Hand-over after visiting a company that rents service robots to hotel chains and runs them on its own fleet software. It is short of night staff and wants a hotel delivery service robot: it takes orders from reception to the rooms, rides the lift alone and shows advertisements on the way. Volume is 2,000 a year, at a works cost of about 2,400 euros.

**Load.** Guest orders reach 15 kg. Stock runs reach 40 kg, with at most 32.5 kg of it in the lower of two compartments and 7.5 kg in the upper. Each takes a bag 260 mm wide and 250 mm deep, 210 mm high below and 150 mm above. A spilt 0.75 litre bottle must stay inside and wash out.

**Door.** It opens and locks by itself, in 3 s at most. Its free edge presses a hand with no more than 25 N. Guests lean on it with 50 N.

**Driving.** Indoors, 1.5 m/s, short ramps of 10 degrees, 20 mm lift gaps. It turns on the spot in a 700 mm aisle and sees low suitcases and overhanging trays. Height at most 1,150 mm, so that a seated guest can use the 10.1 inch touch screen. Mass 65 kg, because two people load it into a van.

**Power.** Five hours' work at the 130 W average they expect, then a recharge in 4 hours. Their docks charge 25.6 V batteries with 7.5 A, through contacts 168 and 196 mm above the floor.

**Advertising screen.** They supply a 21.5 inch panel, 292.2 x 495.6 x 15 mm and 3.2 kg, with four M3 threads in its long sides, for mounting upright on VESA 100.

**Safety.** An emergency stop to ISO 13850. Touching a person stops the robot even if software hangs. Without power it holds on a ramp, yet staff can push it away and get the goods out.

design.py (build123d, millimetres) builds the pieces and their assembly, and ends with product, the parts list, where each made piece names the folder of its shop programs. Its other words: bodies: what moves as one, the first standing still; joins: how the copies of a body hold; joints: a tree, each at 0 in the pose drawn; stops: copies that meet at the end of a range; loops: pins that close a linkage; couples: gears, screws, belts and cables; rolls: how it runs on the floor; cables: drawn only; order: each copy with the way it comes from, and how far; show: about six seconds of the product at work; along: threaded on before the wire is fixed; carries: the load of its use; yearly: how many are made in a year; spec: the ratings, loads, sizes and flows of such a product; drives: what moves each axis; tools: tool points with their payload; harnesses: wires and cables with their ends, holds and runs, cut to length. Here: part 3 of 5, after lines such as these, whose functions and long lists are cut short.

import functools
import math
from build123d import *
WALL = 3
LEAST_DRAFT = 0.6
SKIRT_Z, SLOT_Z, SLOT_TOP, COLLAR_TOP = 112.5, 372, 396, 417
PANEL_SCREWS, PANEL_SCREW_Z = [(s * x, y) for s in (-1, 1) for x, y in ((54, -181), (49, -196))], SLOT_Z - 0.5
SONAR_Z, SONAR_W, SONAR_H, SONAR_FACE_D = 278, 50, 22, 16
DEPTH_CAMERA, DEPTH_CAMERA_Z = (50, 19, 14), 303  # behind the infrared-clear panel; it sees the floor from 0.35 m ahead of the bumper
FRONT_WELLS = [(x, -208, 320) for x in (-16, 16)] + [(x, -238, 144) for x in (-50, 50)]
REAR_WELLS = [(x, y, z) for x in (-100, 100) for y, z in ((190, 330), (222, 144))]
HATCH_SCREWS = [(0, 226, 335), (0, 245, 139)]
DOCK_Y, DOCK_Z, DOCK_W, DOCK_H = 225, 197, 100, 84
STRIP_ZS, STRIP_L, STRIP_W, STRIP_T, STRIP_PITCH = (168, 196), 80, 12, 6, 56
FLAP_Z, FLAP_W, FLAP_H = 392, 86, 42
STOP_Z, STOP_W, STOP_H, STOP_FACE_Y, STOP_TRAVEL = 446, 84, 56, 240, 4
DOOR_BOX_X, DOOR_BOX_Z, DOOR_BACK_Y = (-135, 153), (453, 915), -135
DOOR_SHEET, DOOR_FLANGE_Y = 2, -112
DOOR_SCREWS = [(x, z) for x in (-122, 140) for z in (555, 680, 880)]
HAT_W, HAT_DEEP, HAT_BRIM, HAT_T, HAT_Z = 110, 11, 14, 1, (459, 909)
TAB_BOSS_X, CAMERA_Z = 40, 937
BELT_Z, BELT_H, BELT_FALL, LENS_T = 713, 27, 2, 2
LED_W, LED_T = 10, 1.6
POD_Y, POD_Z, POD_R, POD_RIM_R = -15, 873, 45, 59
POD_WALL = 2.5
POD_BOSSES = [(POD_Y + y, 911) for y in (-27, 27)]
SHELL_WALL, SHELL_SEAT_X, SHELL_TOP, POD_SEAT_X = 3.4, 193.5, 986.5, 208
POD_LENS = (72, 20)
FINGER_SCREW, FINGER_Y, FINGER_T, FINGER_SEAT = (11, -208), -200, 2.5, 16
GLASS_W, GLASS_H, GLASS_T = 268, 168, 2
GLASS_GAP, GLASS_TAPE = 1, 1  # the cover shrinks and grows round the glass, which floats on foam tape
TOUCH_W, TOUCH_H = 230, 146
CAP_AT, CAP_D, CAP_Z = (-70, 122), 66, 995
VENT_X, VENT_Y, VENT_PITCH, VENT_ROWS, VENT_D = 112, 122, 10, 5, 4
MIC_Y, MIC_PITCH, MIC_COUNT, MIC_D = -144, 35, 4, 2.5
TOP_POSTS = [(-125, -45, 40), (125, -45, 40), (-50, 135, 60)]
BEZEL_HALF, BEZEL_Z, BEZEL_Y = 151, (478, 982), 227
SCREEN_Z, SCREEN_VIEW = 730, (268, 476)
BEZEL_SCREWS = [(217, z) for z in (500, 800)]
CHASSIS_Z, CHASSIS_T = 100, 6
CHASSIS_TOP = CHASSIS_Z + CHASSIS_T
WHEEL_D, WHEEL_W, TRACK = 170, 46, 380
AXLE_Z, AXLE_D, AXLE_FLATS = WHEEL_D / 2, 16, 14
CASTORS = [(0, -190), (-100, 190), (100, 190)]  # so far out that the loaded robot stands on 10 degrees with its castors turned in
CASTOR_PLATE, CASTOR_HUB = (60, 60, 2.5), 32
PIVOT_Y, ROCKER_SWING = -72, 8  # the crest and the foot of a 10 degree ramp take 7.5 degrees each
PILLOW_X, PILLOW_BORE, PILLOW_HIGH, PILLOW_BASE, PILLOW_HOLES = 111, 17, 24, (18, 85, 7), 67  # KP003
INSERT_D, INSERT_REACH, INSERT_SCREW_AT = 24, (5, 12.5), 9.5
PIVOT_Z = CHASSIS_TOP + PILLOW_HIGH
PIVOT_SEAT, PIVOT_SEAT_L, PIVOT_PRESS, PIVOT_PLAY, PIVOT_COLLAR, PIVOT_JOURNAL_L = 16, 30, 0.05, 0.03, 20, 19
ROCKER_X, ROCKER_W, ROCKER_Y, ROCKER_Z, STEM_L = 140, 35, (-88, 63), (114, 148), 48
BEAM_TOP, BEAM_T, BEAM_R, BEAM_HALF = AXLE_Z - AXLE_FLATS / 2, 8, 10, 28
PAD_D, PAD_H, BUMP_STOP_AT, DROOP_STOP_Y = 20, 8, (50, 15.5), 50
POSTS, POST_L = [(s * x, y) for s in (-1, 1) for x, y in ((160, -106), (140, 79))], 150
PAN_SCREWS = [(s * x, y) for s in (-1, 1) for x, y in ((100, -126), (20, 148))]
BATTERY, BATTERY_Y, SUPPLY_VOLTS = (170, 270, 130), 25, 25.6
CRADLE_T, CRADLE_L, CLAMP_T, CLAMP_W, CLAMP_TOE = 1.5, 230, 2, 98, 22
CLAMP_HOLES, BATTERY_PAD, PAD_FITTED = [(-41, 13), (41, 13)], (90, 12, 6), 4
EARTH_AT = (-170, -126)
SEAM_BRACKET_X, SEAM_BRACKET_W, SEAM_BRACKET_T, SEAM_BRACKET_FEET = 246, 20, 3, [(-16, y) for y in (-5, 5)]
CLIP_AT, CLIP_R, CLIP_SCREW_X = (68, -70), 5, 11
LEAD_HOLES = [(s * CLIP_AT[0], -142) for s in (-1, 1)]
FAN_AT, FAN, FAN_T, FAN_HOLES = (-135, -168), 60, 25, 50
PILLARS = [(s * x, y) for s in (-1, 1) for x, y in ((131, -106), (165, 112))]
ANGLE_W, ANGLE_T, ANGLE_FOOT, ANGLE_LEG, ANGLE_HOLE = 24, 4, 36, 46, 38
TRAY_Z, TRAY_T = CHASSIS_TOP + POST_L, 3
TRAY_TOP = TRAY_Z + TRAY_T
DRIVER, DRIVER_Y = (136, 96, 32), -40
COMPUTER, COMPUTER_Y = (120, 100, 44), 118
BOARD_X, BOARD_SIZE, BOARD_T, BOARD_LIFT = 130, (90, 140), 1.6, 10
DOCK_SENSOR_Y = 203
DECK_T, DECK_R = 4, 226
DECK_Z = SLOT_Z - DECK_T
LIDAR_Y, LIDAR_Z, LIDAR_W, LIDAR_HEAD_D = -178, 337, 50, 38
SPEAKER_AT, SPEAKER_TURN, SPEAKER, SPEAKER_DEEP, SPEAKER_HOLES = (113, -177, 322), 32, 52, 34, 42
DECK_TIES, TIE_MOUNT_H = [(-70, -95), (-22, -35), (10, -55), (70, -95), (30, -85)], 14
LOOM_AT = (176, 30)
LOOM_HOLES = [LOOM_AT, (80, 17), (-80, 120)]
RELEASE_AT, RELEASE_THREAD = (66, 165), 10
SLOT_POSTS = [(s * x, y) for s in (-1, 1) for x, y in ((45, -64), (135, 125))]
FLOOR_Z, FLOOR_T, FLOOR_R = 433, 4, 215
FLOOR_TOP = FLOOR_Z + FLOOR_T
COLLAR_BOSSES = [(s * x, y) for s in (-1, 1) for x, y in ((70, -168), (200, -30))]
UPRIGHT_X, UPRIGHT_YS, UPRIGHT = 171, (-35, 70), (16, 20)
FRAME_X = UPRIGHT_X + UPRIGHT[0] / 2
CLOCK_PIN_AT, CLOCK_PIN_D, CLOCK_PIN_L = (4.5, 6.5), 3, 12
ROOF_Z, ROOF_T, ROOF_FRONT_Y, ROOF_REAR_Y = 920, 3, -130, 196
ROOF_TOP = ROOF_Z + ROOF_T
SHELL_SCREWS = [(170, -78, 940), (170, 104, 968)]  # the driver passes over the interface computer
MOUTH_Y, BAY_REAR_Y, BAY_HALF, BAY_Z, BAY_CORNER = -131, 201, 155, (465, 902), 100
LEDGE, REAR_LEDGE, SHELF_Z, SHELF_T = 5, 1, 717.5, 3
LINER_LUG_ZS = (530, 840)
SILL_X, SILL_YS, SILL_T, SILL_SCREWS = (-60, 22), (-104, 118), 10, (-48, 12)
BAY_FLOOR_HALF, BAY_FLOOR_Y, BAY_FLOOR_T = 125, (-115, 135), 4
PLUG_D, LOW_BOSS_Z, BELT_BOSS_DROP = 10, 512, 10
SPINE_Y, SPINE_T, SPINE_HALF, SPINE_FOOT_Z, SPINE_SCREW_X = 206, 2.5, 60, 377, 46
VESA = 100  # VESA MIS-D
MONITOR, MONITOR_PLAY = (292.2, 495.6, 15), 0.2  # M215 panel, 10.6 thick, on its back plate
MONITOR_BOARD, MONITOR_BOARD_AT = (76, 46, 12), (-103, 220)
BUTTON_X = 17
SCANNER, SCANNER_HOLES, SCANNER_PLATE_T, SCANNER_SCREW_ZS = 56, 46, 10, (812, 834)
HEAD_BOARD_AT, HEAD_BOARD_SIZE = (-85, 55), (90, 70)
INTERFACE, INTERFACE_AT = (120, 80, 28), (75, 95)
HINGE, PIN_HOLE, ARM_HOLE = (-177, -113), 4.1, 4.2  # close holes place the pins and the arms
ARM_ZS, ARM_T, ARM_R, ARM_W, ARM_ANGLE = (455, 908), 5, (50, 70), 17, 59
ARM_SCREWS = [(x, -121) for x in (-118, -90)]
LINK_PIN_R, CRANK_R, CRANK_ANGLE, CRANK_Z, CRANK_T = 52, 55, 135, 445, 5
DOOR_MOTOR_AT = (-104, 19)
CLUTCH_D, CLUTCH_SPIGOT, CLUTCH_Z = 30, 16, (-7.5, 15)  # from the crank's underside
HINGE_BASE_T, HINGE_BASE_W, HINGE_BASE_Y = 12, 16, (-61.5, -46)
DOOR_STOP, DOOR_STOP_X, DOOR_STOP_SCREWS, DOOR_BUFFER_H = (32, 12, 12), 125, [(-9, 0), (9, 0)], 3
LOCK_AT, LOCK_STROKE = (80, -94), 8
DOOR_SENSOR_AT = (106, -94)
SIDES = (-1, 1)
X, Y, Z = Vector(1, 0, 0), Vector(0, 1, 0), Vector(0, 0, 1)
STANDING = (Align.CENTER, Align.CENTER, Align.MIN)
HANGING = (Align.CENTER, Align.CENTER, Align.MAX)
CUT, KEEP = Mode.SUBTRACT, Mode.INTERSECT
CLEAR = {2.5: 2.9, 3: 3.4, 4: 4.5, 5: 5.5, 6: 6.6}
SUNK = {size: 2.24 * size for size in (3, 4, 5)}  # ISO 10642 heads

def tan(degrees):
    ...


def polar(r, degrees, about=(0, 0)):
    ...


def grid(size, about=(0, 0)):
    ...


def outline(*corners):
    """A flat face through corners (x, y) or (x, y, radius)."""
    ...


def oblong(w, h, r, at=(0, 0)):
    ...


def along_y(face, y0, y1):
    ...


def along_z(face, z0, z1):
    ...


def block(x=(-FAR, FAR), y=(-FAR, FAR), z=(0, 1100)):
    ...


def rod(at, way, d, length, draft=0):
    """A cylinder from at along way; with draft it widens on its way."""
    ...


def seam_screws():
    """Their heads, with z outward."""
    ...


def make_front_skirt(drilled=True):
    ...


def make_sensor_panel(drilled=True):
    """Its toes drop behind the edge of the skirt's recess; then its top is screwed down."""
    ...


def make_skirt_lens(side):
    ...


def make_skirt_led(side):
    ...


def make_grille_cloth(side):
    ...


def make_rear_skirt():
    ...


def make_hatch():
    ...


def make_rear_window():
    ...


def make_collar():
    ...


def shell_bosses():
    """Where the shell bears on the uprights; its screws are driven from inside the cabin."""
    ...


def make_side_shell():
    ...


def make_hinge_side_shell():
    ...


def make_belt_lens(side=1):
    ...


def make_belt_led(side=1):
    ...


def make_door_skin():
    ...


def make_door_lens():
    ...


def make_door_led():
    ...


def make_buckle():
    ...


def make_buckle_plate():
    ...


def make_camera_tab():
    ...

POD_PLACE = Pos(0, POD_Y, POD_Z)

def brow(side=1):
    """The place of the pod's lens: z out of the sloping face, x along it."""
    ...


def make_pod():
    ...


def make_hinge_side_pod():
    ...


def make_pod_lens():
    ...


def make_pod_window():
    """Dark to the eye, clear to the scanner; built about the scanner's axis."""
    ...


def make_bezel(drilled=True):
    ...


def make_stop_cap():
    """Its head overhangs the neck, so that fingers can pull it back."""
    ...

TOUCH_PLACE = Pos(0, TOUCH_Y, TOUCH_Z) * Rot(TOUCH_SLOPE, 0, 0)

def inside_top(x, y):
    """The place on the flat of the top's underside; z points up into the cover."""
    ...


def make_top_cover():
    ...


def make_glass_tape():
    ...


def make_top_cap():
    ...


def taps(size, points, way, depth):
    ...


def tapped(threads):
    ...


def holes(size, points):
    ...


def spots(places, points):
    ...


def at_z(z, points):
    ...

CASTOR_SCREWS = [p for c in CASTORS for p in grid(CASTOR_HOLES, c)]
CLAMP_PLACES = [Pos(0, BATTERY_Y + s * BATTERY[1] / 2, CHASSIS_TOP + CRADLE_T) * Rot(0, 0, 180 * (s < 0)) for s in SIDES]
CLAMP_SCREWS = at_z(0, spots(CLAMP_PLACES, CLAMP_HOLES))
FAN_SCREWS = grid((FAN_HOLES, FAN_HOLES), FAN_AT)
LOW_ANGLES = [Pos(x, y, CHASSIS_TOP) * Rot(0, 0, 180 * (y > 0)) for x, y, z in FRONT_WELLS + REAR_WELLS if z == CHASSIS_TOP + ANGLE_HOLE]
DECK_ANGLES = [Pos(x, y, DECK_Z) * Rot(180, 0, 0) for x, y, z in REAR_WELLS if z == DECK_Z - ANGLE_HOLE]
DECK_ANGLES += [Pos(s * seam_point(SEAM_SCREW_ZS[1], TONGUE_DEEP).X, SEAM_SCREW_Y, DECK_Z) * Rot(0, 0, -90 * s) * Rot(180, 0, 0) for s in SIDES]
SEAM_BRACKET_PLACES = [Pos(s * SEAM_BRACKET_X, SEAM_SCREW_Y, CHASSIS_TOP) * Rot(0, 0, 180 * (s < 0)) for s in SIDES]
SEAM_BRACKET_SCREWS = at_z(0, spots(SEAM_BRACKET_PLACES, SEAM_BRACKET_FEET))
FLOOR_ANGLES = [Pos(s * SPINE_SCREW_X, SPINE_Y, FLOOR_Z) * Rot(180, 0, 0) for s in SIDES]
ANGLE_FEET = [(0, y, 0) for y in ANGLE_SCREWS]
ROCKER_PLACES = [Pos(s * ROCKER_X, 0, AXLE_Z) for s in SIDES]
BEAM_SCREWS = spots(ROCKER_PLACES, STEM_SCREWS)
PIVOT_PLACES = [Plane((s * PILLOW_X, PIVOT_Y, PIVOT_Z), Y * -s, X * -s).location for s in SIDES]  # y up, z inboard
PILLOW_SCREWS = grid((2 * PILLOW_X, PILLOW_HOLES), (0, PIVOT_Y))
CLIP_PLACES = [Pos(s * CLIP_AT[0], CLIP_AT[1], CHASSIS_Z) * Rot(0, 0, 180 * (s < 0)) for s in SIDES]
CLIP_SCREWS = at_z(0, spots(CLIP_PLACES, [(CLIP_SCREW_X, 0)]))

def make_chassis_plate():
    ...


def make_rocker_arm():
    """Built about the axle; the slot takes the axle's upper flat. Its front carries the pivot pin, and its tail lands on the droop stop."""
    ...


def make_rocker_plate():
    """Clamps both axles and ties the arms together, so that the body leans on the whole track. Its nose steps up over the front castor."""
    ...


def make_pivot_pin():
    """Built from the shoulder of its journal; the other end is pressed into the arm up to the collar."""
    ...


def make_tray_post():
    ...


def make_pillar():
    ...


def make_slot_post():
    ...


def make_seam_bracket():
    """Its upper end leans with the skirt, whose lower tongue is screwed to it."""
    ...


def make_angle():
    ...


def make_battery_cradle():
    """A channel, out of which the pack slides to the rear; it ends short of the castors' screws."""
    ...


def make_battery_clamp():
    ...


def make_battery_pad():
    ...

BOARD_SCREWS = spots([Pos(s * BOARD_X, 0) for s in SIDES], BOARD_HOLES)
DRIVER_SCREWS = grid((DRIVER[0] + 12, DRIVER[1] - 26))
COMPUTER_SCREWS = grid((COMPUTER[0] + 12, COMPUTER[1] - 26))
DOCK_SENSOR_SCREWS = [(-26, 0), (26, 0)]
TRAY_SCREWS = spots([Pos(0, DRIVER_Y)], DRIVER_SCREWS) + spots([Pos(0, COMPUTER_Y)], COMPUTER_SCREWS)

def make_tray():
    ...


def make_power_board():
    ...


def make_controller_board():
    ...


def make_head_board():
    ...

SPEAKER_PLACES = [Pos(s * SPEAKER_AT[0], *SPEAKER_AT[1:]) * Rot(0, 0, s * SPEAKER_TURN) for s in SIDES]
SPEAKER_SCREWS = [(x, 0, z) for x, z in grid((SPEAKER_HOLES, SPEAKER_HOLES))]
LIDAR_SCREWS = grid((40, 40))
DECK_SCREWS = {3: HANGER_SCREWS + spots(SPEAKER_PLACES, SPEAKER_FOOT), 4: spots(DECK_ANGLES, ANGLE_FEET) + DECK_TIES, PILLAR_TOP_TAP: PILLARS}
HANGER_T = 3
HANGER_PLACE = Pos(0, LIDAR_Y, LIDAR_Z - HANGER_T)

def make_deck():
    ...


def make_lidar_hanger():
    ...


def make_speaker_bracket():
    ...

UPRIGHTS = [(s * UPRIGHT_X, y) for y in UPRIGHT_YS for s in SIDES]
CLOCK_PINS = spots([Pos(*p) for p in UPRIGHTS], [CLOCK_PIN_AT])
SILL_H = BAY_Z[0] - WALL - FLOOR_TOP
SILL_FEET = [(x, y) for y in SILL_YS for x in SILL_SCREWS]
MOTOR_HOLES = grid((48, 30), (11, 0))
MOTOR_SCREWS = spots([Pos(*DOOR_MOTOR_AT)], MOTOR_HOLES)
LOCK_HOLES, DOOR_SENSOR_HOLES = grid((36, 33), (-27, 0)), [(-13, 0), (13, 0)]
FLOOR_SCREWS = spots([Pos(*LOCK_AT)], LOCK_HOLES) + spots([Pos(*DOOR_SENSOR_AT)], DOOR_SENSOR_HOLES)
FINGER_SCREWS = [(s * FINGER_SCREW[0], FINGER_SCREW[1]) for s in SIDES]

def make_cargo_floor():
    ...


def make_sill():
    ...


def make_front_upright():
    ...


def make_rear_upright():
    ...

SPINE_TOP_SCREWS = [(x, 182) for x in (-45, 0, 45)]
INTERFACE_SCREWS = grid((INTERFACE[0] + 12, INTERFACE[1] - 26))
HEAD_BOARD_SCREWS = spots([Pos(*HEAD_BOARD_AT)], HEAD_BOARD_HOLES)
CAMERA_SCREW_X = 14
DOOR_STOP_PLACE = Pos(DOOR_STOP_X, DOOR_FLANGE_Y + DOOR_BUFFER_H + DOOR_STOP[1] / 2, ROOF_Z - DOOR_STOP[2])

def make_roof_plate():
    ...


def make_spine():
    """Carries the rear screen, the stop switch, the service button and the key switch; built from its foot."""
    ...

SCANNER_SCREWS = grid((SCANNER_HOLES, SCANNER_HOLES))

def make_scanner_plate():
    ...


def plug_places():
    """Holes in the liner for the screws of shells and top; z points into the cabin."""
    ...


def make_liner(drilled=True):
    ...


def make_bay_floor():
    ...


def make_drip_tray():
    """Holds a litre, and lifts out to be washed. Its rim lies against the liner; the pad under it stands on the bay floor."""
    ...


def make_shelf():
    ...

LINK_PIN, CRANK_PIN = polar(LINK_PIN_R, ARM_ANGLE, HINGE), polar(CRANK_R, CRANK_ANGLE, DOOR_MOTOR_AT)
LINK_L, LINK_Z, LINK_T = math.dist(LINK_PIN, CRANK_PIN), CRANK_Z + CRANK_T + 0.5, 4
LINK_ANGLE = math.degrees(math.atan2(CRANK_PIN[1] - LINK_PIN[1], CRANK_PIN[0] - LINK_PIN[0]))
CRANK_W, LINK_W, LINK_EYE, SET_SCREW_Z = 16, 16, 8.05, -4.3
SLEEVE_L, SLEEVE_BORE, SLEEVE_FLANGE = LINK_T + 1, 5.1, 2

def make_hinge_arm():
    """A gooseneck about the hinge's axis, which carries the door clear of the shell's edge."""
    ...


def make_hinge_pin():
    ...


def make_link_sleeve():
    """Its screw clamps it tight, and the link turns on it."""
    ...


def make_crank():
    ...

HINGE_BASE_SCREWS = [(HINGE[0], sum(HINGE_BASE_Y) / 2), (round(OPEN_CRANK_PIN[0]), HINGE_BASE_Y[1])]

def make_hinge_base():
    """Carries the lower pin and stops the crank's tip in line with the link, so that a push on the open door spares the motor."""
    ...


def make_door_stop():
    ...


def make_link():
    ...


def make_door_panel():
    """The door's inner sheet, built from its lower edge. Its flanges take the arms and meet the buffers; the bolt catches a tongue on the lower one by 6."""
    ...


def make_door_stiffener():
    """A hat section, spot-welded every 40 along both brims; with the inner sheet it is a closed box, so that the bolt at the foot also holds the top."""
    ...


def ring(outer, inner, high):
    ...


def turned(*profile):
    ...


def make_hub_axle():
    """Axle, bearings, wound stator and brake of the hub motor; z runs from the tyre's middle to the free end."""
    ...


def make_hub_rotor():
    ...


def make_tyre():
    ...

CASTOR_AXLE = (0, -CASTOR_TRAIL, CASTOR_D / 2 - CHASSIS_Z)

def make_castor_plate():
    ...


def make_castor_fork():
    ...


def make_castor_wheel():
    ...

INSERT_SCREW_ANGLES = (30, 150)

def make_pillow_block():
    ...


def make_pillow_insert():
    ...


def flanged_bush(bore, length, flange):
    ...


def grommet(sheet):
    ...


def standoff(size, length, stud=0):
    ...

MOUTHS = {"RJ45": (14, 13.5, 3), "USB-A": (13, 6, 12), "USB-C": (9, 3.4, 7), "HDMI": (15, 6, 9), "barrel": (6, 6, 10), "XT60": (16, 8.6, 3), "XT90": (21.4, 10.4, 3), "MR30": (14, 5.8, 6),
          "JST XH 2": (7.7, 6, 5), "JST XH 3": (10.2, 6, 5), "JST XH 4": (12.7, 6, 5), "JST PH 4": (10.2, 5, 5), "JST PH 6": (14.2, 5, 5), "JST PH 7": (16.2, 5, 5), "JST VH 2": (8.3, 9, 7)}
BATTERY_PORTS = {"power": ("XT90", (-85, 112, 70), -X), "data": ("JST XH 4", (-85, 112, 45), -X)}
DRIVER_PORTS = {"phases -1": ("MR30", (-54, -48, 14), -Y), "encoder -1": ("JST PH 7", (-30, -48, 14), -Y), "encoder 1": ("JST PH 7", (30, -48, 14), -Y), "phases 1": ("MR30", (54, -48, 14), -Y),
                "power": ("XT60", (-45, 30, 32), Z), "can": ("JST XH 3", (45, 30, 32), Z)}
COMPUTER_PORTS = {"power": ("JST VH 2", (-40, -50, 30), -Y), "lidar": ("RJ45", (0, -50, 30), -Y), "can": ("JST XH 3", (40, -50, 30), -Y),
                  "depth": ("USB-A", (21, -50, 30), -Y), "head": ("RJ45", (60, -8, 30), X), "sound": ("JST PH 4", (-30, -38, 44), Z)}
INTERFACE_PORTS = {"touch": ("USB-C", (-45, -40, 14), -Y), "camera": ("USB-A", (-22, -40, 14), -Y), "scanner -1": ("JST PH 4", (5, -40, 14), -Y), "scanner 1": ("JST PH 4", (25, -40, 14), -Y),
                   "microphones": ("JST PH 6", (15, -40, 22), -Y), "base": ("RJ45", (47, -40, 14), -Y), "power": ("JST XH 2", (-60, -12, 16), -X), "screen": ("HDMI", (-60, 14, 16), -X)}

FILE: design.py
MONITOR_PORTS = {name: (kind, (x, -MONITOR_BOARD[2], MONITOR_BOARD_AT[1]), -Y) for name, kind, x in (("picture", "HDMI", -85), ("power", "barrel", -120))}
MIC_PORTS = {"all": ("JST PH 6", (72, 5, -5), Y)}
TOUCH_PORTS = {"all": ("USB-C", (-45, 35, -15.5), -X)}
CAMERA_PORTS = {"all": ("USB-C", (0, 0, 0), Y)}
SONAR_PORTS = {"all": ("JST PH 4", (0, 20, 0), Y)}
DOCK_SENSOR_PORTS = {"all": ("JST PH 4", (0, 0, 24), Z)}
DOOR_MOTOR_PORTS = {"all": ("JST PH 6", (102, 0, -16.5), X)}


def port_row(out):
    return Y if abs(out.X) > 0.5 else X


def mouths(ports):
    return [Solid.extrude(Plane(at, port_row(out), out) * Face.make_rect(*MOUTHS[kind][:2]), out * -MOUTHS[kind][2]) for kind, at, out in ports.values()]


def make_battery():
    with BuildPart() as pack:
        Box(*BATTERY, align=STANDING)
        fillet(pack.edges(), 4)
        add(mouths(BATTERY_PORTS), mode=CUT)
    return pack.part


def flanged_case(size, screws, ports, fins):
    w, long, high = size
    with BuildPart() as case:
        with BuildSketch():
            RectangleRounded(w + 22, long - 10, 3)
            add(holes(CLEAR[3], screws), mode=CUT)
        extrude(amount=2)
        extrude(oblong(w, long, 3), high, dir=Z)
        with Locations((0, fins, high)):
            with GridLocations(8, 0, int(w / 8) - 2, 1):
                Box(4, long / 2, 8, mode=CUT)
        add(mouths(ports), mode=CUT)
    return case.part


def make_servo_driver():
    return flanged_case(DRIVER, DRIVER_SCREWS, DRIVER_PORTS, -12)


def make_computer():
    return flanged_case(COMPUTER, COMPUTER_SCREWS, COMPUTER_PORTS, 14)


def make_interface():
    with BuildPart() as unit:
        add(flanged_case(INTERFACE, INTERFACE_SCREWS, INTERFACE_PORTS, 0))
        add([rod((x, INTERFACE[1] / 2, 17), Y, 10, 48, -1) for x in (-30, 0, 30)])  # stub aerials: Wi-Fi, 4G, lift radio
    return unit.part


def make_fan():
    with BuildPart() as fan:
        with BuildSketch():
            RectangleRounded(FAN, FAN, 4)
            add(holes(4.3, grid((FAN_HOLES, FAN_HOLES))) + holes(FAN - 3, [(0, 0)]), mode=CUT)
            Circle(13)
        extrude(amount=FAN_T)
        with PolarLocations(20, 4):
            Box(20, 3, 2.5, align=STANDING)
        with Locations((0, 0, 14)):
            with PolarLocations(19, 7):
                Box(16, 16, 1, rotation=(50, 0, 0))
    return fan.part


def make_lidar():
    with BuildPart() as lidar:
        extrude(oblong(LIDAR_W, LIDAR_W, 4), SLOT_Z - LIDAR_Z, dir=Z)
        add(turned((0, 30), (LIDAR_HEAD_D / 2, 30), (LIDAR_HEAD_D / 2, 70, 4), (0, 70)))
        add(tapped(taps(3, LIDAR_SCREWS, Z, 7)), mode=CUT)
    return lidar.part


def make_scanner():
    with BuildPart() as scanner:
        with BuildSketch():
            RectangleRounded(SCANNER - 2, SCANNER - 2, 4)
            add(holes(CLEAR[3], SCANNER_SCREWS), mode=CUT)
        extrude(amount=3)
        add(turned((0, 1), (26, 1), (26, 22, 2), (22, 22), (21, 43, 4), (0, 43)))
    return scanner.part


def make_speaker():
    with BuildPart() as speaker:
        with BuildSketch():
            RectangleRounded(SPEAKER, SPEAKER, 5)
            add(holes(CLEAR[3], grid((SPEAKER_HOLES, SPEAKER_HOLES))), mode=CUT)
        extrude(amount=2)
        add(turned((0, 1), (24, 1), (17, 20), (20, 20), (20, SPEAKER_DEEP, 2), (0, SPEAKER_DEEP)))
        add(turned((0, 0), (22, 0), (7, 9), (0, 6)), mode=CUT)
    return speaker.part


def make_sonar():
    with BuildPart() as sonar:
        with BuildSketch(Plane.XZ):
            SlotOverall(SONAR_W, SONAR_H)
        extrude(amount=-20)
        fillet(sonar.faces().sort_by(Axis.Y)[0].edges(), 1.5)
        with BuildSketch(Plane.XZ):  # the joints round the two transducers
            with GridLocations(SONAR_W - SONAR_H, 0, 2, 1):
                Circle(SONAR_FACE_D / 2)
                Circle(SONAR_FACE_D / 2 - 1, mode=CUT)
        extrude(amount=-0.8, mode=CUT)
        add(mouths(SONAR_PORTS), mode=CUT)
    return sonar.part


def eared_box(size, ears, ports):
    with BuildPart() as unit:
        with BuildSketch():
            RectangleRounded(2 * ears[1][0] + 8, size[1], 2)
            add(holes(CLEAR[3], ears), mode=CUT)
        extrude(amount=2)
        Box(*size, align=STANDING)
        if ports:
            add(mouths(ports), mode=CUT)
    return unit.part


def make_dock_sensor():
    return eared_box((42, 16, 24), DOCK_SENSOR_SCREWS, DOCK_SENSOR_PORTS)


def make_door_sensor():
    return eared_box((18, 26, 14), DOOR_SENSOR_HOLES, {})


def make_tie_mount():
    with BuildPart() as mount:
        Box(12, 10, TIE_MOUNT_H, align=HANGING)
        add(block(y=(-3, 3), z=(-12, -9.5)), mode=CUT)
        add(tapped(taps(4, [(0, 0)], -Z, 8)), mode=CUT)
    return mount.part


def make_cable_clip():
    with BuildPart() as clip:
        add(block((0, CLIP_SCREW_X + 5), (-5, 5), (-2.6, 0)))
        add(rod((0, -5, -CLIP_R), Y, 2 * CLIP_R, 10))
        add([rod((0, -5, -CLIP_R), Y, 7.6, 10), rod((CLIP_SCREW_X, 0, 0), -Z, CLEAR[4], 3)], mode=CUT)
    return clip.part


STRIP_TAPS = taps(4, [(s * STRIP_PITCH / 2, 0, 0) for s in SIDES], Y, STRIP_T) + taps(3, [(0, 0, 0)], Y, STRIP_T)


def make_charging_strip():
    with BuildPart() as strip:
        add(block((-STRIP_L / 2, STRIP_L / 2), (0, STRIP_T), (-STRIP_W / 2, STRIP_W / 2)))
        add(tapped(STRIP_TAPS), mode=CUT)
    return strip.part


def panel_nut(d, flats, high):
    with BuildPart() as nut:
        with BuildSketch():
            RegularPolygon(flats / 2, 6, major_radius=False)
            Circle(d / 2, mode=CUT)
        extrude(amount=-high)
    return nut.part


def panel_thread(d, length, male):
    return [{"male": male, "d": d, "pitch": 1, "from": [0, 0, 0], "to": [0, 0, -length]}]


def make_charge_socket():
    """Its flange lies behind the panel, and the thread points to -z."""
    return turned((0, 0), (8.5, 0), (8.5, -13), (10, -13), (10, 0), (12, 0), (12, 2.5), (10, 2.5), (10, 8.5), (0, 8.5))


def make_button():
    return turned((0, -26), (6.5, -26), (6.5, -14), (8, -14), (8, 0), (9, 0), (8, 2), (6, 2), (6, 1.5), (0, 1.5))


def make_key_switch():
    with BuildPart() as switch:
        add(make_button())
        Cylinder(5.5, 4, align=STANDING)
        add(block((-0.8, 0.8), (-3, 3), (-8, 4)), mode=CUT)
    return switch.part


def make_stop_switch():
    return turned((0, -40), (10.5, -40), (10.5, -14), (11, -14), (11, 0), (14.5, 0), (14.5, 13.5), (6.05, 13.5), (6.05, 8), (8, 8), (8, 0), (0, 0))


def make_stop_plunger():
    top = STOP_FACE_Y - POD_WALL - SPINE_Y - SPINE_T
    return turned((0, 6), (7.9, 6), (7.9, 8), (6, 8), (6, 13.5 + STOP_TRAVEL), (15, 13.5 + STOP_TRAVEL), (15, top, 1), (0, top))


MONITOR_TAPS = (taps(4, [(x, 0, z) for x, z in grid((VESA, VESA))], Y, 8)
                + [t for s in SIDES for t in taps(3, [(s * MONITOR[0] / 2, y - SPINE_Y - SPINE_T, z - SCREEN_Z) for y, z in BEZEL_SCREWS], X * -s, 5)])


def make_monitor():
    w, high, t = MONITOR
    with BuildPart() as monitor:
        add(along_y(oblong(w, high, 2), 0, t))
        add(along_y(oblong(*MONITOR_BOARD[:2], 2, MONITOR_BOARD_AT), -MONITOR_BOARD[2], 0))
        add(tapped(MONITOR_TAPS) + mouths(MONITOR_PORTS), mode=CUT)
    return monitor.part


def make_touch_screen():
    with BuildPart() as screen:
        add(along_z(oblong(GLASS_W, GLASS_H, 6), -GLASS_T, 0))
        add(along_z(oblong(TOUCH_W, TOUCH_H, 3), -8, -GLASS_T))
        add(along_z(oblong(90, 50, 2, (0, 35)), -20, -8))
        add(mouths(TOUCH_PORTS), mode=CUT)
    return screen.part


def make_microphones():
    with BuildPart() as array:
        Box(MIC_COUNT * MIC_PITCH - 10, 10, 3, align=HANGING)
        with Locations((MIC_PORTS["all"][1][0], 0)):
            Box(18, 10, 9, align=HANGING)
        add(mouths(MIC_PORTS), mode=CUT)
    return array.part


def make_vent_membrane():
    side = VENT_ROWS * VENT_PITCH + 4
    with BuildPart() as membrane:
        extrude(oblong(side, side, 4), 0.4, dir=-Z)
    return membrane.part


CAMERA_TAPS = taps(3, [(s * CAMERA_SCREW_X, 0, 0) for s in SIDES], -Y, 7)


def make_camera():
    with BuildPart() as camera:
        add(along_y(oblong(38, 12, 2), -16, 0))
        add(rod((0, -16, 0), -Y, 5.6, 10))
        add(tapped(CAMERA_TAPS) + mouths(CAMERA_PORTS), mode=CUT)
    return camera.part


def make_depth_camera():
    w, deep, high = DEPTH_CAMERA
    with BuildPart() as camera:
        add(along_y(oblong(w, high, 3), -deep, 0))
        add([rod((x, -deep, 0), -Y, 9, 1.3) for x in (-8, 8)])  # soft hoods of lens and emitter
        add(tapped(CAMERA_TAPS) + mouths(CAMERA_PORTS), mode=CUT)
    return camera.part


def make_door_motor():
    with BuildPart() as motor:
        add(along_z(oblong(58, 40, 3, (11, 0)), -33, 0))
        add(rod((40, 0, -16.5), X, 31.5, 62))  # motor and encoder cap
        Cylinder(6.5, 1, align=STANDING)
        add(turned((0, 1), (4.03, 1), (4.03, -11.9), (15, -11.9), (15, -21.1), (4.03, -21.1), (4.03, -31), (0, -31)), mode=CUT)
        add(tapped(taps(4, MOTOR_HOLES, -Z, 8)) + mouths(DOOR_MOTOR_PORTS), mode=CUT)
    return motor.part


def make_door_motor_shaft():
    with BuildPart() as shaft:
        add(turned((0, 15), (3.6, 15), (4, 14.6), (4, -12), (14, -12), (14, -21), (4, -21), (4, -30), (0, -30)))
        add(block((-5, -3), z=(3, 15)), mode=CUT)
    return shaft.part


BOLT_Z = DOOR_BOX_Z[0] + DOOR_SHEET / 2 - FLOOR_TOP
RELEASE_CABLE_D, RELEASE_BUSH_L = 4, 20


def make_lock():
    with BuildPart() as lock:
        with BuildSketch():
            add(oblong(54, 40, 2, (-27, 0)))
            add(holes(CLEAR[3], LOCK_HOLES), mode=CUT)
        extrude(amount=2)
        add(block((-54, 0), (-13, 13), (0, 24)))
        add(rod((-54, 0, BOLT_Z), -X, 8, 6))  # socket of the release cable's sheath
        add(rod((-40, 0, BOLT_Z), -X, RELEASE_CABLE_D + 0.2, 20), mode=CUT)
        add(block((-20, 0), (-5.05, 5.05), (BOLT_Z - 4.05, BOLT_Z + 4.05)), mode=CUT)
        add(block((-40 - LOCK_STROKE, -20), (-8.05, 8.05), (BOLT_Z - 4.05, BOLT_Z + 4.05)), mode=CUT)
    return lock.part


def make_bolt():
    with BuildPart() as bolt:
        add(along_z(outline((-40, -8), (-20, -8), (-20, -5), (3, -5), (11, 3), (11, 5), (-20, 5), (-20, 8), (-40, 8)), BOLT_Z - 4, BOLT_Z + 4))
    return bolt.part


def make_release_bush():
    """Its flange lies under the deck, and the thread points to -z."""
    r, sheath, floor = RELEASE_THREAD / 2, RELEASE_CABLE_D / 2 + 0.1, -LOCK_STROKE - 4
    return turned((sheath, -RELEASE_BUSH_L), (4, -RELEASE_BUSH_L), (4, -12), (r, -12), (r, 0), (8, 0), (8, 3), (r, 3), (r, 16), (2.05, 16), (2.05, 0), (3.05, 0), (3.05, floor), (sheath, floor))


def make_release_knob():
    return turned((0, -LOCK_STROKE - 4), (3, -LOCK_STROKE - 4), (3, -LOCK_STROKE), (2, -LOCK_STROKE), (2, 17), (5, 17), (5, 30, 2), (12, 32, 1), (12, 38, 2), (0, 38))


def make_clock_pin():
    with BuildPart() as pin:
        add(ring(CLOCK_PIN_D, CLOCK_PIN_D - 1.2, CLOCK_PIN_L))
        add(block((0, CLOCK_PIN_D), (-0.15, 0.15)), mode=CUT)
    return pin.part


def make_door_buffer():
    return turned((0, -DOOR_BUFFER_H), (4.2, -DOOR_BUFFER_H), (5, 0), (0, 0))


def make_hole_plug():
    r = PLUG_D / 2
    with BuildPart() as plug:
        add(turned((0, 0), (r - 1.1, 0), (r - 1.1, -9), (r - 0.55, -9), (r + 0.3, -3.8), (r - 0.05, -WALL), (r - 0.05, 0), (r + 1.5, 0), (r + 1.5, 1.5, 0.8), (0, 1.5)))
        with Locations((0, 0, -0.8)):
            with PolarLocations(r, 4):
                Box(r, 1.4, 9, align=HANGING, mode=CUT)
    return plug.part


CLUTCH_THREAD = {"male": True, "d": CLUTCH_SPIGOT, "pitch": 1, "from": [0, 0, CLUTCH_Z[1]], "to": [0, 0, CRANK_T + 1]}
CLUTCH_TAPS = taps(4, [(-CLUTCH_D / 2, 0, SET_SCREW_Z)], X, CLUTCH_D / 2 - 2.5)


def make_clutch_hub():
    low, high = CLUTCH_Z
    with BuildPart() as hub:
        add(turned((4.01, low), (CLUTCH_D / 2, low), (CLUTCH_D / 2, 0), (CLUTCH_SPIGOT / 2, 0), (CLUTCH_SPIGOT / 2, high), (4.01, high)))
        add(tapped(CLUTCH_TAPS), mode=CUT)
    return hub.part


def make_clutch_nut():
    """Upper lining, keyed thrust washer, disc springs and adjusting nut as one piece"""
    with BuildPart() as nut:
        add(turned((0, CRANK_T), (CLUTCH_D / 2, CRANK_T), (CLUTCH_D / 2, CRANK_T + 4), (10, CRANK_T + 5.5), (0, CRANK_T + 5.5)))
        with BuildSketch(Plane.XY.offset(CLUTCH_Z[1])):
            RegularPolygon(11, 6, major_radius=False)
        extrude(amount=CRANK_T + 5.5 - CLUTCH_Z[1])
        Hole(CLUTCH_SPIGOT / 2)
    return nut.part


def make_pod_led():
    with BuildPart() as led:
        Box(POD_LENS[0] - 32, LED_W, LED_T, align=HANGING)
    return led.part

HEADS = {"ISO7380": {4: (7.6, 2.2), 5: (9.5, 2.75), 6: (10.5, 3.3)}, "ISO7045": {3: (5.6, 2.4)}, "TAPPING": {3.5: (6.6, 2.9)},
         "ISO10642": {size: (head, 0) for size, head in SUNK.items()}, "ISO4026": {4: (4, 0)}}


def make_screw(standard):
    family, size = standard.split()
    d, length = map(float, size.lstrip("M").split("x"))
    (head, high), r = HEADS[family][d], d / 2
    tip = [(r, 2.8 - length), (0.35, -length)] if family == "TAPPING" else [(r, 0.1 * d - length), (0.4 * d, -length)]
    crown = {"ISO10642": [(head / 2, 0), (r, r - head / 2)], "ISO4026": [(r, 0)]}
    with BuildPart() as screw:
        add(turned((0, high), *crown.get(family, [(head / 2, high, 0.8 * high), (head / 2, 0), (r, 0)]), *tip, (0, -length)))
        with BuildSketch(Plane.XY.offset(high)):
            if family in ("ISO7045", "TAPPING"):
                Rectangle(d, 0.7)
                Rectangle(0.7, d)
            else:
                RegularPolygon(0.25 * d if family == "ISO4026" else 0.32 * d, 6, major_radius=False)
        extrude(amount=-0.35 * d, mode=CUT)
    return screw.part


# ---------------------------------------------------------------- screws: standard, the way that the head faces, and where it bears
# Machine screws are ordered with a thread-locking patch, which the standards' names leave out
def both(name, standard, points):
    return {f"{name} {s}": (standard, X * s, [(s * x, y, z) for x, y, z in points]) for s in SIDES}


CRANK_PLACE = Pos(*DOOR_MOTOR_AT, CRANK_Z) * Rot(0, 0, CRANK_ANGLE)
SLEEVE_ENDS = [(*CRANK_PIN, CRANK_Z + CRANK_T + SLEEVE_L + SLEEVE_FLANGE), (*LINK_PIN, ARM_ZS[0] - SLEEVE_L - SLEEVE_FLANGE)]
FASTENINGS = {
    "strips": ("ISO7380 M4x8", -Y, [(s * STRIP_PITCH / 2, DOCK_Y - WALL, z) for z in STRIP_ZS for s in SIDES]),
    "terminals": ("ISO7045 M3x5", -Y, [(0, DOCK_Y - BOARD_LIFT, z) for z in STRIP_ZS]),
    "earth": ("ISO7380 M4x6", Z, [(*EARTH_AT, CHASSIS_TOP)]),
    "front castor": ("ISO7380 M6x10", -Z, at_z(CHASSIS_Z - CASTOR_PLATE[2], CASTOR_SCREWS[:4])),
    "rear castors": ("ISO7380 M6x8", -Z, at_z(CHASSIS_Z - CASTOR_PLATE[2], CASTOR_SCREWS[4:])),
    "pillow blocks": ("ISO7380 M6x16", Z, at_z(CHASSIS_TOP + PILLOW_BASE[2], PILLOW_SCREWS)),
    **{f"inserts {a}": ("ISO4026 M4x4", Y.rotate(Axis.X, a), [(s * (PILLOW_X - INSERT_SCREW_AT), *polar((PILLOW_BORE - PIVOT_PLAY) / 2 + 4, a, (PIVOT_Y, PIVOT_Z))) for s in SIDES])
       for a in INSERT_SCREW_ANGLES},
    "post feet": ("ISO7380 M6x16", -Z, at_z(CHASSIS_Z, POSTS)),
    "seam brackets": ("ISO7380 M4x8", Z, at_z(CHASSIS_TOP + SEAM_BRACKET_T, SEAM_BRACKET_SCREWS)),
    "pillar feet": ("ISO7380 M6x16", -Z, at_z(CHASSIS_Z, PILLARS)),
    "low angles": ("ISO10642 M4x10", -Z, at_z(CHASSIS_Z, spots(LOW_ANGLES, ANGLE_FEET))),
    "rocker plate": ("ISO7380 M5x20", -Z, at_z(BEAM_TOP - BEAM_T, BEAM_SCREWS)),
    "clips": ("ISO7380 M4x8", -Z, at_z(CHASSIS_Z - 2.6, CLIP_SCREWS)),
    "fan": ("ISO7380 M4x30", Z, at_z(CHASSIS_TOP + FAN_T, FAN_SCREWS)),
    "front clamp": ("ISO7380 M5x10", Z, at_z(CHASSIS_TOP + CRADLE_T + CLAMP_T, CLAMP_SCREWS[:2])),
    "rear clamp": ("ISO7380 M5x10", Z, at_z(CHASSIS_TOP + CRADLE_T + CLAMP_T, CLAMP_SCREWS[2:])),
    "tray": ("ISO7380 M6x12", Z, at_z(TRAY_TOP, POSTS)),
    "cases": ("ISO7045 M3x6", Z, at_z(TRAY_TOP + 2, TRAY_SCREWS)),
    "dock sensor": ("ISO7045 M3x6", Z, spots([Pos(0, DOCK_SENSOR_Y, TRAY_TOP + 2)], DOCK_SENSOR_SCREWS)),
    "boards": ("ISO7045 M3x6", Z, at_z(TRAY_TOP + BOARD_LIFT + BOARD_T, BOARD_SCREWS)),
    "slot post feet": ("ISO7380 M6x16", -Z, at_z(DECK_Z, SLOT_POSTS)),
    "lidar": ("ISO7045 M3x8", -Z, spots([HANGER_PLACE], LIDAR_SCREWS)),
    "depth camera": ("ISO7045 M3x8", Y, [(s * CAMERA_SCREW_X, FRONT_WELLS[0][1] + HANGER_T, DEPTH_CAMERA_Z) for s in SIDES]),
    **{f"speaker {s}": ("ISO7045 M3x6", Y.rotate(Axis.Z, s * SPEAKER_TURN), spots([p * Pos(0, 2)], SPEAKER_SCREWS)) for s, p in zip(SIDES, SPEAKER_PLACES)},
    "hangers": ("ISO10642 M3x8", Z, at_z(SLOT_Z, DECK_SCREWS[3])),
    "under deck": ("ISO10642 M4x10", Z, at_z(SLOT_Z, DECK_SCREWS[4])),
    "deck": ("ISO10642 M5x12", Z, at_z(SLOT_Z, PILLARS)),
    "skirt top": ("ISO7045 M3x8", -Y, [(x, y - WALL, z) for x, y, z in FRONT_WELLS[:2]]),
    "front skirt": ("ISO7380 M4x8", -Y, [(x, y - WALL, z) for x, y, z in FRONT_WELLS[2:]]),
    **{f"seam {k}": ("ISO10642 M4x10", head.z_dir, [head.origin]) for k, head in enumerate(seam_screws())},
    "panel": ("ISO10642 M3x8", Z, at_z(PANEL_SCREW_Z, PANEL_SCREWS)),
    "upright feet": ("ISO7380 M6x16", -Z, at_z(FLOOR_Z, UPRIGHTS)),
    "sills": ("ISO7380 M4x12", -Z, at_z(FLOOR_Z, SILL_FEET)),
    "lower pin": ("ISO7380 M4x25", -Z, [(*HINGE, FLOOR_Z)]),
    "hinge base": ("ISO7380 M5x12", -Z, at_z(FLOOR_Z, HINGE_BASE_SCREWS)),
    "door motor": ("ISO7380 M4x10", Z, at_z(FLOOR_TOP, MOTOR_SCREWS)),
    "floor angles": ("ISO7380 M4x8", Z, at_z(FLOOR_TOP, spots(FLOOR_ANGLES, ANGLE_FEET))),
    "collar": ("TAPPING 3.5x13", Z, at_z(FLOOR_TOP, COLLAR_BOSSES)),
    "floor": ("ISO7380 M6x12", Z, at_z(FLOOR_TOP, SLOT_POSTS)),
    "lock": ("ISO7045 M3x6", Z, at_z(FLOOR_TOP + 2, FLOOR_SCREWS)),
    "clutch": ("ISO4026 M4x10", -X.rotate(Axis.Z, CRANK_ANGLE), spots([CRANK_PLACE], [(-13, 0, SET_SCREW_Z)])),
    "crank pin": ("ISO7380 M5x12", Z, SLEEVE_ENDS[:1]),
    "arm pin": ("ISO7380 M5x12", -Z, SLEEVE_ENDS[1:]),
    "door stop": ("ISO7380 M5x10", Z, at_z(ROOF_TOP, spots([DOOR_STOP_PLACE], DOOR_STOP_SCREWS))),
    "bay floor": ("ISO10642 M4x10", Z, [(0, y, FLOOR_TOP + SILL_H + BAY_FLOOR_T) for y in SILL_YS]),
    "door panel": ("TAPPING 3.5x13", Y, [(x, DOOR_BACK_Y, z) for x, z in DOOR_SCREWS]),
    "lower arm": ("ISO7380 M4x6", -Z, at_z(DOOR_BOX_Z[0], ARM_SCREWS)),
    "upper arm": ("ISO7380 M4x6", Z, at_z(DOOR_BOX_Z[1], ARM_SCREWS)),
    "upper pin": ("ISO7380 M4x10", Z, [(*HINGE, ROOF_TOP)]),
    "camera": ("ISO7045 M3x8", Y, [(s * CAMERA_SCREW_X, ROOF_FRONT_Y + ROOF_T, CAMERA_Z) for s in SIDES]),
    "tab": ("TAPPING 3.5x13", Y, [(s * TAB_BOSS_X, ROOF_FRONT_Y + ROOF_T, CAMERA_Z) for s in SIDES]),
    "roof": ("ISO7380 M6x12", Z, at_z(ROOF_TOP, UPRIGHTS)),
    "liner": ("ISO7380 M4x12", Y, [(s * UPRIGHT_X, UPRIGHT_YS[1] + UPRIGHT[1] / 2 + WALL, z) for s in SIDES for z in LINER_LUG_ZS]),
    "monitor": ("ISO7380 M4x8", -Y, [(x, SPINE_Y, z) for x, z in grid((VESA, VESA), (0, SCREEN_Z))]),
    "spine foot": ("ISO7380 M4x8", Y, [(s * SPINE_SCREW_X, SPINE_Y + SPINE_T, FLOOR_Z - ANGLE_HOLE) for s in SIDES]),
    "spine top": ("ISO7045 M3x6", Z, at_z(ROOF_TOP + SPINE_T, SPINE_TOP_SCREWS)),
    "interface": ("ISO7045 M3x6", Z, spots([Pos(*INTERFACE_AT, ROOF_TOP + 2)], INTERFACE_SCREWS)),
    "head board": ("ISO7045 M3x6", Z, at_z(ROOF_TOP + BOARD_LIFT + BOARD_T, HEAD_BOARD_SCREWS)),
    **both("scanner plate", "ISO7380 M4x20", [(FRAME_X + SCANNER_PLATE_T, UPRIGHT_YS[0], z) for z in SCANNER_SCREW_ZS]),
    **both("scanner", "ISO7045 M3x10", [(FRAME_X + SCANNER_PLATE_T + 3, POD_Y + y, POD_Z + z) for y, z in SCANNER_SCREWS]),
    **{f"pod {s}": ("TAPPING 3.5x25", X * -s, [(s * SHELL_SEAT_X, *p) for p in POD_BOSSES]) for s in SIDES},
    **{f"flank {s}": ("TAPPING 3.5x25", X * -s, [(s * (x - UPRIGHT[0]), y, z) for x, y, z in shell_bosses()]) for s in SIDES},
    **{f"shell {s}": ("TAPPING 3.5x13", X * -s, [(s * (x - ROOF_T), y, z) for x, y, z in SHELL_SCREWS]) for s in SIDES},
    "fingers": ("ISO7380 M4x6", Z, at_z(FLOOR_TOP + FINGER_T, FINGER_SCREWS)),
    **both("bezel", "ISO7045 M3x8", [(BEZEL_HALF + (BEZEL_Y - y + 2) * tan(LEAST_DRAFT), y, z) for y, z in BEZEL_SCREWS]),
    "top": ("ISO7380 M4x8", Z, [(x, y, ROOF_TOP + h + WALL) for x, y, h in TOP_POSTS]),
    "top feet": ("ISO7380 M4x10", -Z, at_z(ROOF_Z, TOP_POSTS)),
    "rear skirt": ("ISO7380 M4x8", Y, [(x, y + WALL, z) for x, y, z in REAR_WELLS]),
    "hatch": ("TAPPING 3.5x13", Y, [(x, y + 3.5, z) for x, y, z in HATCH_SCREWS]),
    "pan": ("ISO7380 M4x8", -Z, at_z(CHASSIS_Z - WALL, PAN_SCREWS)),
}
FAMILIES = {"ISO7380": "Button screw", "ISO7045": "Pan screw", "TAPPING": "Tapping screw", "ISO10642": "Countersunk screw", "ISO4026": "Set screw"}


def screw_name(standard):
    family, size = standard.split()
    return f"{FAMILIES[family]} {size}"


def screws(standard):
    screw = make_screw(standard)
    return [Plane(Vector(p), z_dir=way).location * screw for kind, way, points in FASTENINGS.values() if kind == standard for p in points]


def screw_copies(fastening):
    standard = FASTENINGS[fastening][0]
    owners = [name for name, (kind, _, points) in FASTENINGS.items() if kind == standard for _ in points]
    return [f"{screw_name(standard)}-{k}" for k, name in enumerate(owners, 1) if name == fastening]


def each(piece, places):
    return [(place if isinstance(place, Location) else Pos(*place)) * piece for place in places]


HERE, REARWARD, UPSIDE_DOWN = Location(), Rot(-90, 0, 0), Rot(180, 0, 0)
SPINE_FACE_Y = SPINE_Y + SPINE_T
HUB_PLACES = [Pos(s * TRACK / 2, 0, AXLE_Z) * Rot(0, -90 * s, 0) for s in SIDES]
BATTERY_PLACE = Pos(0, BATTERY_Y, CHASSIS_TOP + CRADLE_T)
DRIVER_PLACE, COMPUTER_PLACE, DOCK_SENSOR_PLACE = (Pos(0, y, TRAY_TOP) for y in (DRIVER_Y, COMPUTER_Y, DOCK_SENSOR_Y))
INTERFACE_PLACE, MONITOR_PLACE, CAMERA_PLACE = Pos(*INTERFACE_AT, ROOF_TOP), Pos(0, SPINE_FACE_Y, SCREEN_Z), Pos(0, ROOF_FRONT_Y, CAMERA_Z)
SONAR_PLACE, DOOR_MOTOR_PLACE = Pos(0, -234.5, SONAR_Z), Pos(*DOOR_MOTOR_AT, FLOOR_Z)
DEPTH_CAMERA_PLACE = Pos(0, FRONT_WELLS[0][1], DEPTH_CAMERA_Z)
RELEASE_PLACE, MIC_PLACE = Pos(*RELEASE_AT, DECK_Z) * UPSIDE_DOWN, inside_top(0, MIC_Y)
BUCKLE_PLACE = Pos(0, -158.7, BELT_Z) * Rot(86.1, 0, 0)
DOOR_BUFFERS = [(SILL_X[1] - 7, DOOR_BOX_Z[0] + DOOR_SHEET / 2), (DOOR_STOP_X, DOOR_BOX_Z[1] - DOOR_SHEET / 2)]
POD_LENS_PLACES = [brow(s) * Rot(0, 0, 180 * (s < 0)) for s in SIDES]

if __name__ == "__main__":
    assembly = Compound(children=[
        Pos(0, 0, CHASSIS_Z) * make_chassis_plate(),  # Chassis plate-1
        *each(make_castor_plate(), at_z(CHASSIS_Z, CASTORS)),  # Castor plate
        *each(make_castor_fork(), at_z(CHASSIS_Z, CASTORS)),  # Castor fork
        *each(make_castor_wheel(), [Pos(*p, CHASSIS_Z) * Pos(*CASTOR_AXLE) * Rot(0, 90, 0) for p in CASTORS]),  # Castor wheel
        *each(make_tray_post(), at_z(CHASSIS_TOP, POSTS)),  # Tray post
        *each(make_pillar(), at_z(CHASSIS_TOP, PILLARS)),  # Pillar
        *each(make_angle(), LOW_ANGLES + DECK_ANGLES + FLOOR_ANGLES),  # Angle
        *each(make_seam_bracket(), SEAM_BRACKET_PLACES),  # Seam bracket
        *each(ring(PAD_D, 0, PAD_H), [(s * ROCKER_X, DROOP_STOP_Y, CHASSIS_TOP) for s in SIDES]),  # Droop stop
        *each(make_rocker_arm(), ROCKER_PLACES),  # Rocker arm
        *each(make_pivot_pin(), [p * Pos(0, 0, -INSERT_REACH[0]) for p in PIVOT_PLACES]),  # Pivot pin
        *each(make_pillow_block(), PIVOT_PLACES),  # Pillow block
        *each(make_pillow_insert(), PIVOT_PLACES),  # Pillow block insert
        *each(make_hub_axle(), HUB_PLACES),  # Hub motor stator
        *each(make_hub_rotor(), HUB_PLACES),  # Hub motor rotor
        *each(make_tyre(), HUB_PLACES),  # Tyre
        Pos(0, 0, BEAM_TOP - BEAM_T) * make_rocker_plate(),  # Rocker plate-1
        *each(ring(PAD_D, 0, PAD_H), [(s * BUMP_STOP_AT[0], BUMP_STOP_AT[1], BEAM_TOP) for s in SIDES]),  # Bump stop
        *each(grommet(CHASSIS_T), at_z(CHASSIS_Z, LEAD_HOLES)),  # Chassis grommet
        *each(make_cable_clip(), CLIP_PLACES),  # Cable clip
        Pos(*FAN_AT, CHASSIS_TOP) * make_fan(),  # Fan-1
        Pos(0, 0, CHASSIS_TOP) * make_battery_cradle(),  # Battery cradle-1
        BATTERY_PLACE * make_battery(),  # Battery-1
        *each(make_battery_clamp(), CLAMP_PLACES),  # Battery clamp
        *each(make_battery_pad(), [p * Pos(0, -12, BATTERY[2] + PAD_FITTED) for p in CLAMP_PLACES]),  # Battery pad
        Pos(0, 0, TRAY_Z) * make_tray(),  # Tray-1
        DRIVER_PLACE * make_servo_driver(),  # Servo driver-1
        COMPUTER_PLACE * make_computer(),  # Navigation computer-1
        DOCK_SENSOR_PLACE * make_dock_sensor(),  # Dock sensor-1
        *each(standoff(3, BOARD_LIFT, 6), at_z(TRAY_TOP, BOARD_SCREWS) + at_z(ROOF_TOP, HEAD_BOARD_SCREWS)),  # Board standoff
        Pos(-BOARD_X, 0, TRAY_TOP + BOARD_LIFT) * make_power_board(),  # Power board-1
        Pos(BOARD_X, 0, TRAY_TOP + BOARD_LIFT) * make_controller_board(),  # Controller board-1
        Pos(0, 0, DECK_Z) * make_deck(),  # Deck-1
        *each(make_slot_post(), at_z(SLOT_Z, SLOT_POSTS)),  # Slot post
        *each(grommet(DECK_T), [*at_z(DECK_Z, LOOM_HOLES), (*LOOM_AT, FLOOR_Z)]),  # Deck grommet
        *each(make_tie_mount(), at_z(DECK_Z, DECK_TIES)),  # Tie mount
        RELEASE_PLACE * make_release_bush(),  # Release bush-1
        RELEASE_PLACE * make_release_knob(),  # Release knob-1
        RELEASE_PLACE * Pos(0, 0, -DECK_T) * panel_nut(RELEASE_THREAD, 14, 3),  # Release nut-1
        HANGER_PLACE * make_lidar_hanger(),  # Lidar hanger-1
        Pos(0, LIDAR_Y, LIDAR_Z) * make_lidar(),  # Lidar-1
        DEPTH_CAMERA_PLACE * make_depth_camera(),  # Depth camera-1
        *each(make_speaker_bracket(), SPEAKER_PLACES),  # Speaker bracket
        *each(make_speaker(), [p * REARWARD for p in SPEAKER_PLACES]),  # Speaker
        HERE * make_front_skirt(),  # Front skirt-1
        HERE * make_grille_cloth(-1),  # Left grille cloth-1
        HERE * make_grille_cloth(1),  # Right grille cloth-1
        HERE * make_skirt_lens(-1),  # Left skirt lens-1
        HERE * make_skirt_lens(1),  # Right skirt lens-1
        HERE * make_skirt_led(-1),  # Left skirt LED strip-1
        HERE * make_skirt_led(1),  # Right skirt LED strip-1
        HERE * make_sensor_panel(),  # Sensor panel-1
        SONAR_PLACE * make_sonar(),  # Sonar-1
        Pos(0, 0, FLOOR_Z) * make_cargo_floor(),  # Cargo floor-1
        HERE * make_collar(),  # Collar-1
        *each(make_front_upright(), at_z(FLOOR_TOP, UPRIGHTS[:2])),  # Front upright
        *each(make_rear_upright(), at_z(FLOOR_TOP, UPRIGHTS[2:])),  # Rear upright
        *each(make_clock_pin(), at_z(FLOOR_Z, CLOCK_PINS)),  # Clocking pin
        *each(make_sill(), [(0, y, FLOOR_TOP) for y in SILL_YS]),  # Sill
        Pos(0, 0, FLOOR_TOP + SILL_H) * make_bay_floor(),  # Bay floor-1
        HERE * make_drip_tray(),  # Drip tray-1
        Pos(0, 0, FLOOR_TOP) * make_hinge_base(),  # Hinge base-1
        *each(make_hinge_pin(), [Pos(*HINGE, FLOOR_TOP + HINGE_BASE_T), Pos(*HINGE, ROOF_Z) * UPSIDE_DOWN]),  # Hinge pin
        DOOR_MOTOR_PLACE * make_door_motor(),  # Door motor-1
        DOOR_MOTOR_PLACE * Rot(0, 0, CRANK_ANGLE) * make_door_motor_shaft(),  # Door motor shaft-1
        CRANK_PLACE * make_crank(),  # Crank-1
        CRANK_PLACE * make_clutch_hub(),  # Clutch hub-1
        CRANK_PLACE * make_clutch_nut(),  # Clutch nut-1
        DOOR_STOP_PLACE * make_door_stop(),  # Door stop-1
        Pos(*LINK_PIN, LINK_Z) * Rot(0, 0, LINK_ANGLE) * make_link(),  # Link-1
        *each(make_link_sleeve(), [Pos(*SLEEVE_ENDS[0]) * UPSIDE_DOWN, SLEEVE_ENDS[1]]),  # Link sleeve
        Pos(*LOCK_AT, FLOOR_TOP) * make_lock(),  # Lock-1
        Pos(*LOCK_AT, FLOOR_TOP) * make_bolt(),  # Lock bolt-1
        Pos(*DOOR_SENSOR_AT, FLOOR_TOP) * make_door_sensor(),  # Door sensor-1
        HERE * make_door_skin(),  # Door skin-1
        HERE * make_door_led(),  # Door LED strip-1
        HERE * make_door_lens(),  # Door lens-1
        BUCKLE_PLACE * make_buckle(),  # Buckle-1
        BUCKLE_PLACE * Pos(0, 0, 2.5) * make_buckle_plate(),  # Buckle plate-1
        Pos(0, DOOR_BACK_Y, DOOR_BOX_Z[0]) * make_door_panel(),  # Door panel-1
        Pos(0, DOOR_BACK_Y - DOOR_SHEET - HAT_DEEP, sum(HAT_Z) / 2) * REARWARD * make_door_stiffener(),  # Door stiffener-1
        *each(make_door_buffer(), [Pos(x, DOOR_FLANGE_Y + DOOR_BUFFER_H, z) * REARWARD for x, z in DOOR_BUFFERS]),  # Door buffer
        *each(make_hinge_arm(), [(*HINGE, z) for z in ARM_ZS]),  # Hinge arm
        *each(flanged_bush(8, 5.5, 15), [Pos(*HINGE, ARM_ZS[0]) * UPSIDE_DOWN, Pos(*HINGE, ARM_ZS[1] + ARM_T)]),  # Hinge bush
        Pos(0, 0, ROOF_Z) * make_roof_plate(),  # Roof plate-1
        CAMERA_PLACE * make_camera(),  # Camera-1
        HERE * make_camera_tab(),  # Camera tab-1
        HERE * make_liner(),  # Liner-1
        *each(make_hole_plug(), [p.location for p in plug_places()]),  # Hole plug
        Pos(0, MOUTH_Y, SHELF_Z) * Rot(LEAST_DRAFT, 0, 0) * make_shelf(),  # Shelf-1
        Pos(0, SPINE_Y, SPINE_FOOT_Z) * make_spine(),  # Spine-1
        MONITOR_PLACE * make_monitor(),  # Rear screen-1
        Pos(0, SPINE_FACE_Y, STOP_Z) * REARWARD * make_stop_switch(),  # Stop switch-1
        Pos(0, SPINE_FACE_Y, STOP_Z) * REARWARD * make_stop_plunger(),  # Stop plunger-1
        Pos(0, SPINE_Y, STOP_Z) * REARWARD * panel_nut(22, 25, 3),  # Stop switch nut-1
        Pos(0, STOP_FACE_Y, STOP_Z) * make_stop_cap(),  # Stop cap-1
        Pos(-BUTTON_X, SPINE_FACE_Y, FLAP_Z) * REARWARD * make_button(),  # Service button-1
        Pos(BUTTON_X, SPINE_FACE_Y, FLAP_Z) * REARWARD * make_key_switch(),  # Key switch-1
        *each(panel_nut(16, 19, 2.5), [Pos(s * BUTTON_X, SPINE_Y, FLAP_Z) * REARWARD for s in SIDES]),  # Panel nut
        INTERFACE_PLACE * make_interface(),  # Interface computer-1
        Pos(*HEAD_BOARD_AT, ROOF_TOP + BOARD_LIFT) * make_head_board(),  # Head board-1
        *each(standoff(4, TOP_POSTS[0][2]), at_z(ROOF_TOP, TOP_POSTS[:2])),  # Front top standoff
        Pos(*TOP_POSTS[2][:2], ROOF_TOP) * standoff(4, TOP_POSTS[2][2]),  # Rear top standoff-1
        *each(make_scanner_plate(), [(x, POD_Y, POD_Z) for x in (-FRAME_X - SCANNER_PLATE_T, FRAME_X)]),  # Scanner plate
        *each(make_scanner(), [Pos(s * (FRAME_X + SCANNER_PLATE_T), POD_Y, POD_Z) * Rot(0, 90 * s, 0) for s in SIDES]),  # Side scanner
        HERE * make_hinge_side_shell(),  # Left shell-1
        HERE * make_side_shell(),  # Right shell-1
        HERE * make_hinge_side_pod(),  # Left pod-1
        HERE * make_pod(),  # Right pod-1
        *each(make_pod_window(), [POD_PLACE * Rot(0, 0, 180), POD_PLACE]),  # Pod window
        *each(make_pod_lens(), POD_LENS_PLACES),  # Pod lens
        *each(make_pod_led(), [p * Pos(0, 2, -POD_WALL) for p in POD_LENS_PLACES]),  # Pod LED strip
        HERE * make_belt_led(-1),  # Left belt LED strip-1
        HERE * make_belt_led(1),  # Right belt LED strip-1
        HERE * make_belt_lens(-1),  # Left belt lens-1
        HERE * make_belt_lens(1),  # Right belt lens-1
        HERE * make_bezel(),  # Bezel-1
        HERE * make_top_cover(),  # Top cover-1
        TOUCH_PLACE * Pos(0, 0, -GLASS_T - GLASS_TAPE) * make_glass_tape(),  # Glass tape-1
        TOUCH_PLACE * make_touch_screen(),  # Touch screen-1
        MIC_PLACE * make_microphones(),  # Microphone array-1
        inside_top(VENT_X, VENT_Y) * make_vent_membrane(),  # Vent membrane-1
        Pos(*CAP_AT, CAP_Z - 2) * make_top_cap(),  # Top cap-1
        HERE * make_rear_skirt(),  # Rear skirt-1
        HERE * make_hatch(),  # Hatch-1
        HERE * make_rear_window(),  # Rear window-1
        *each(make_charging_strip(), [(0, DOCK_Y, z) for z in STRIP_ZS]),  # Charging strip
        *each(standoff(3, BOARD_LIFT, 6), [Pos(0, DOCK_Y, z) * Rot(90, 0, 0) for z in STRIP_ZS]),  # Strip terminal
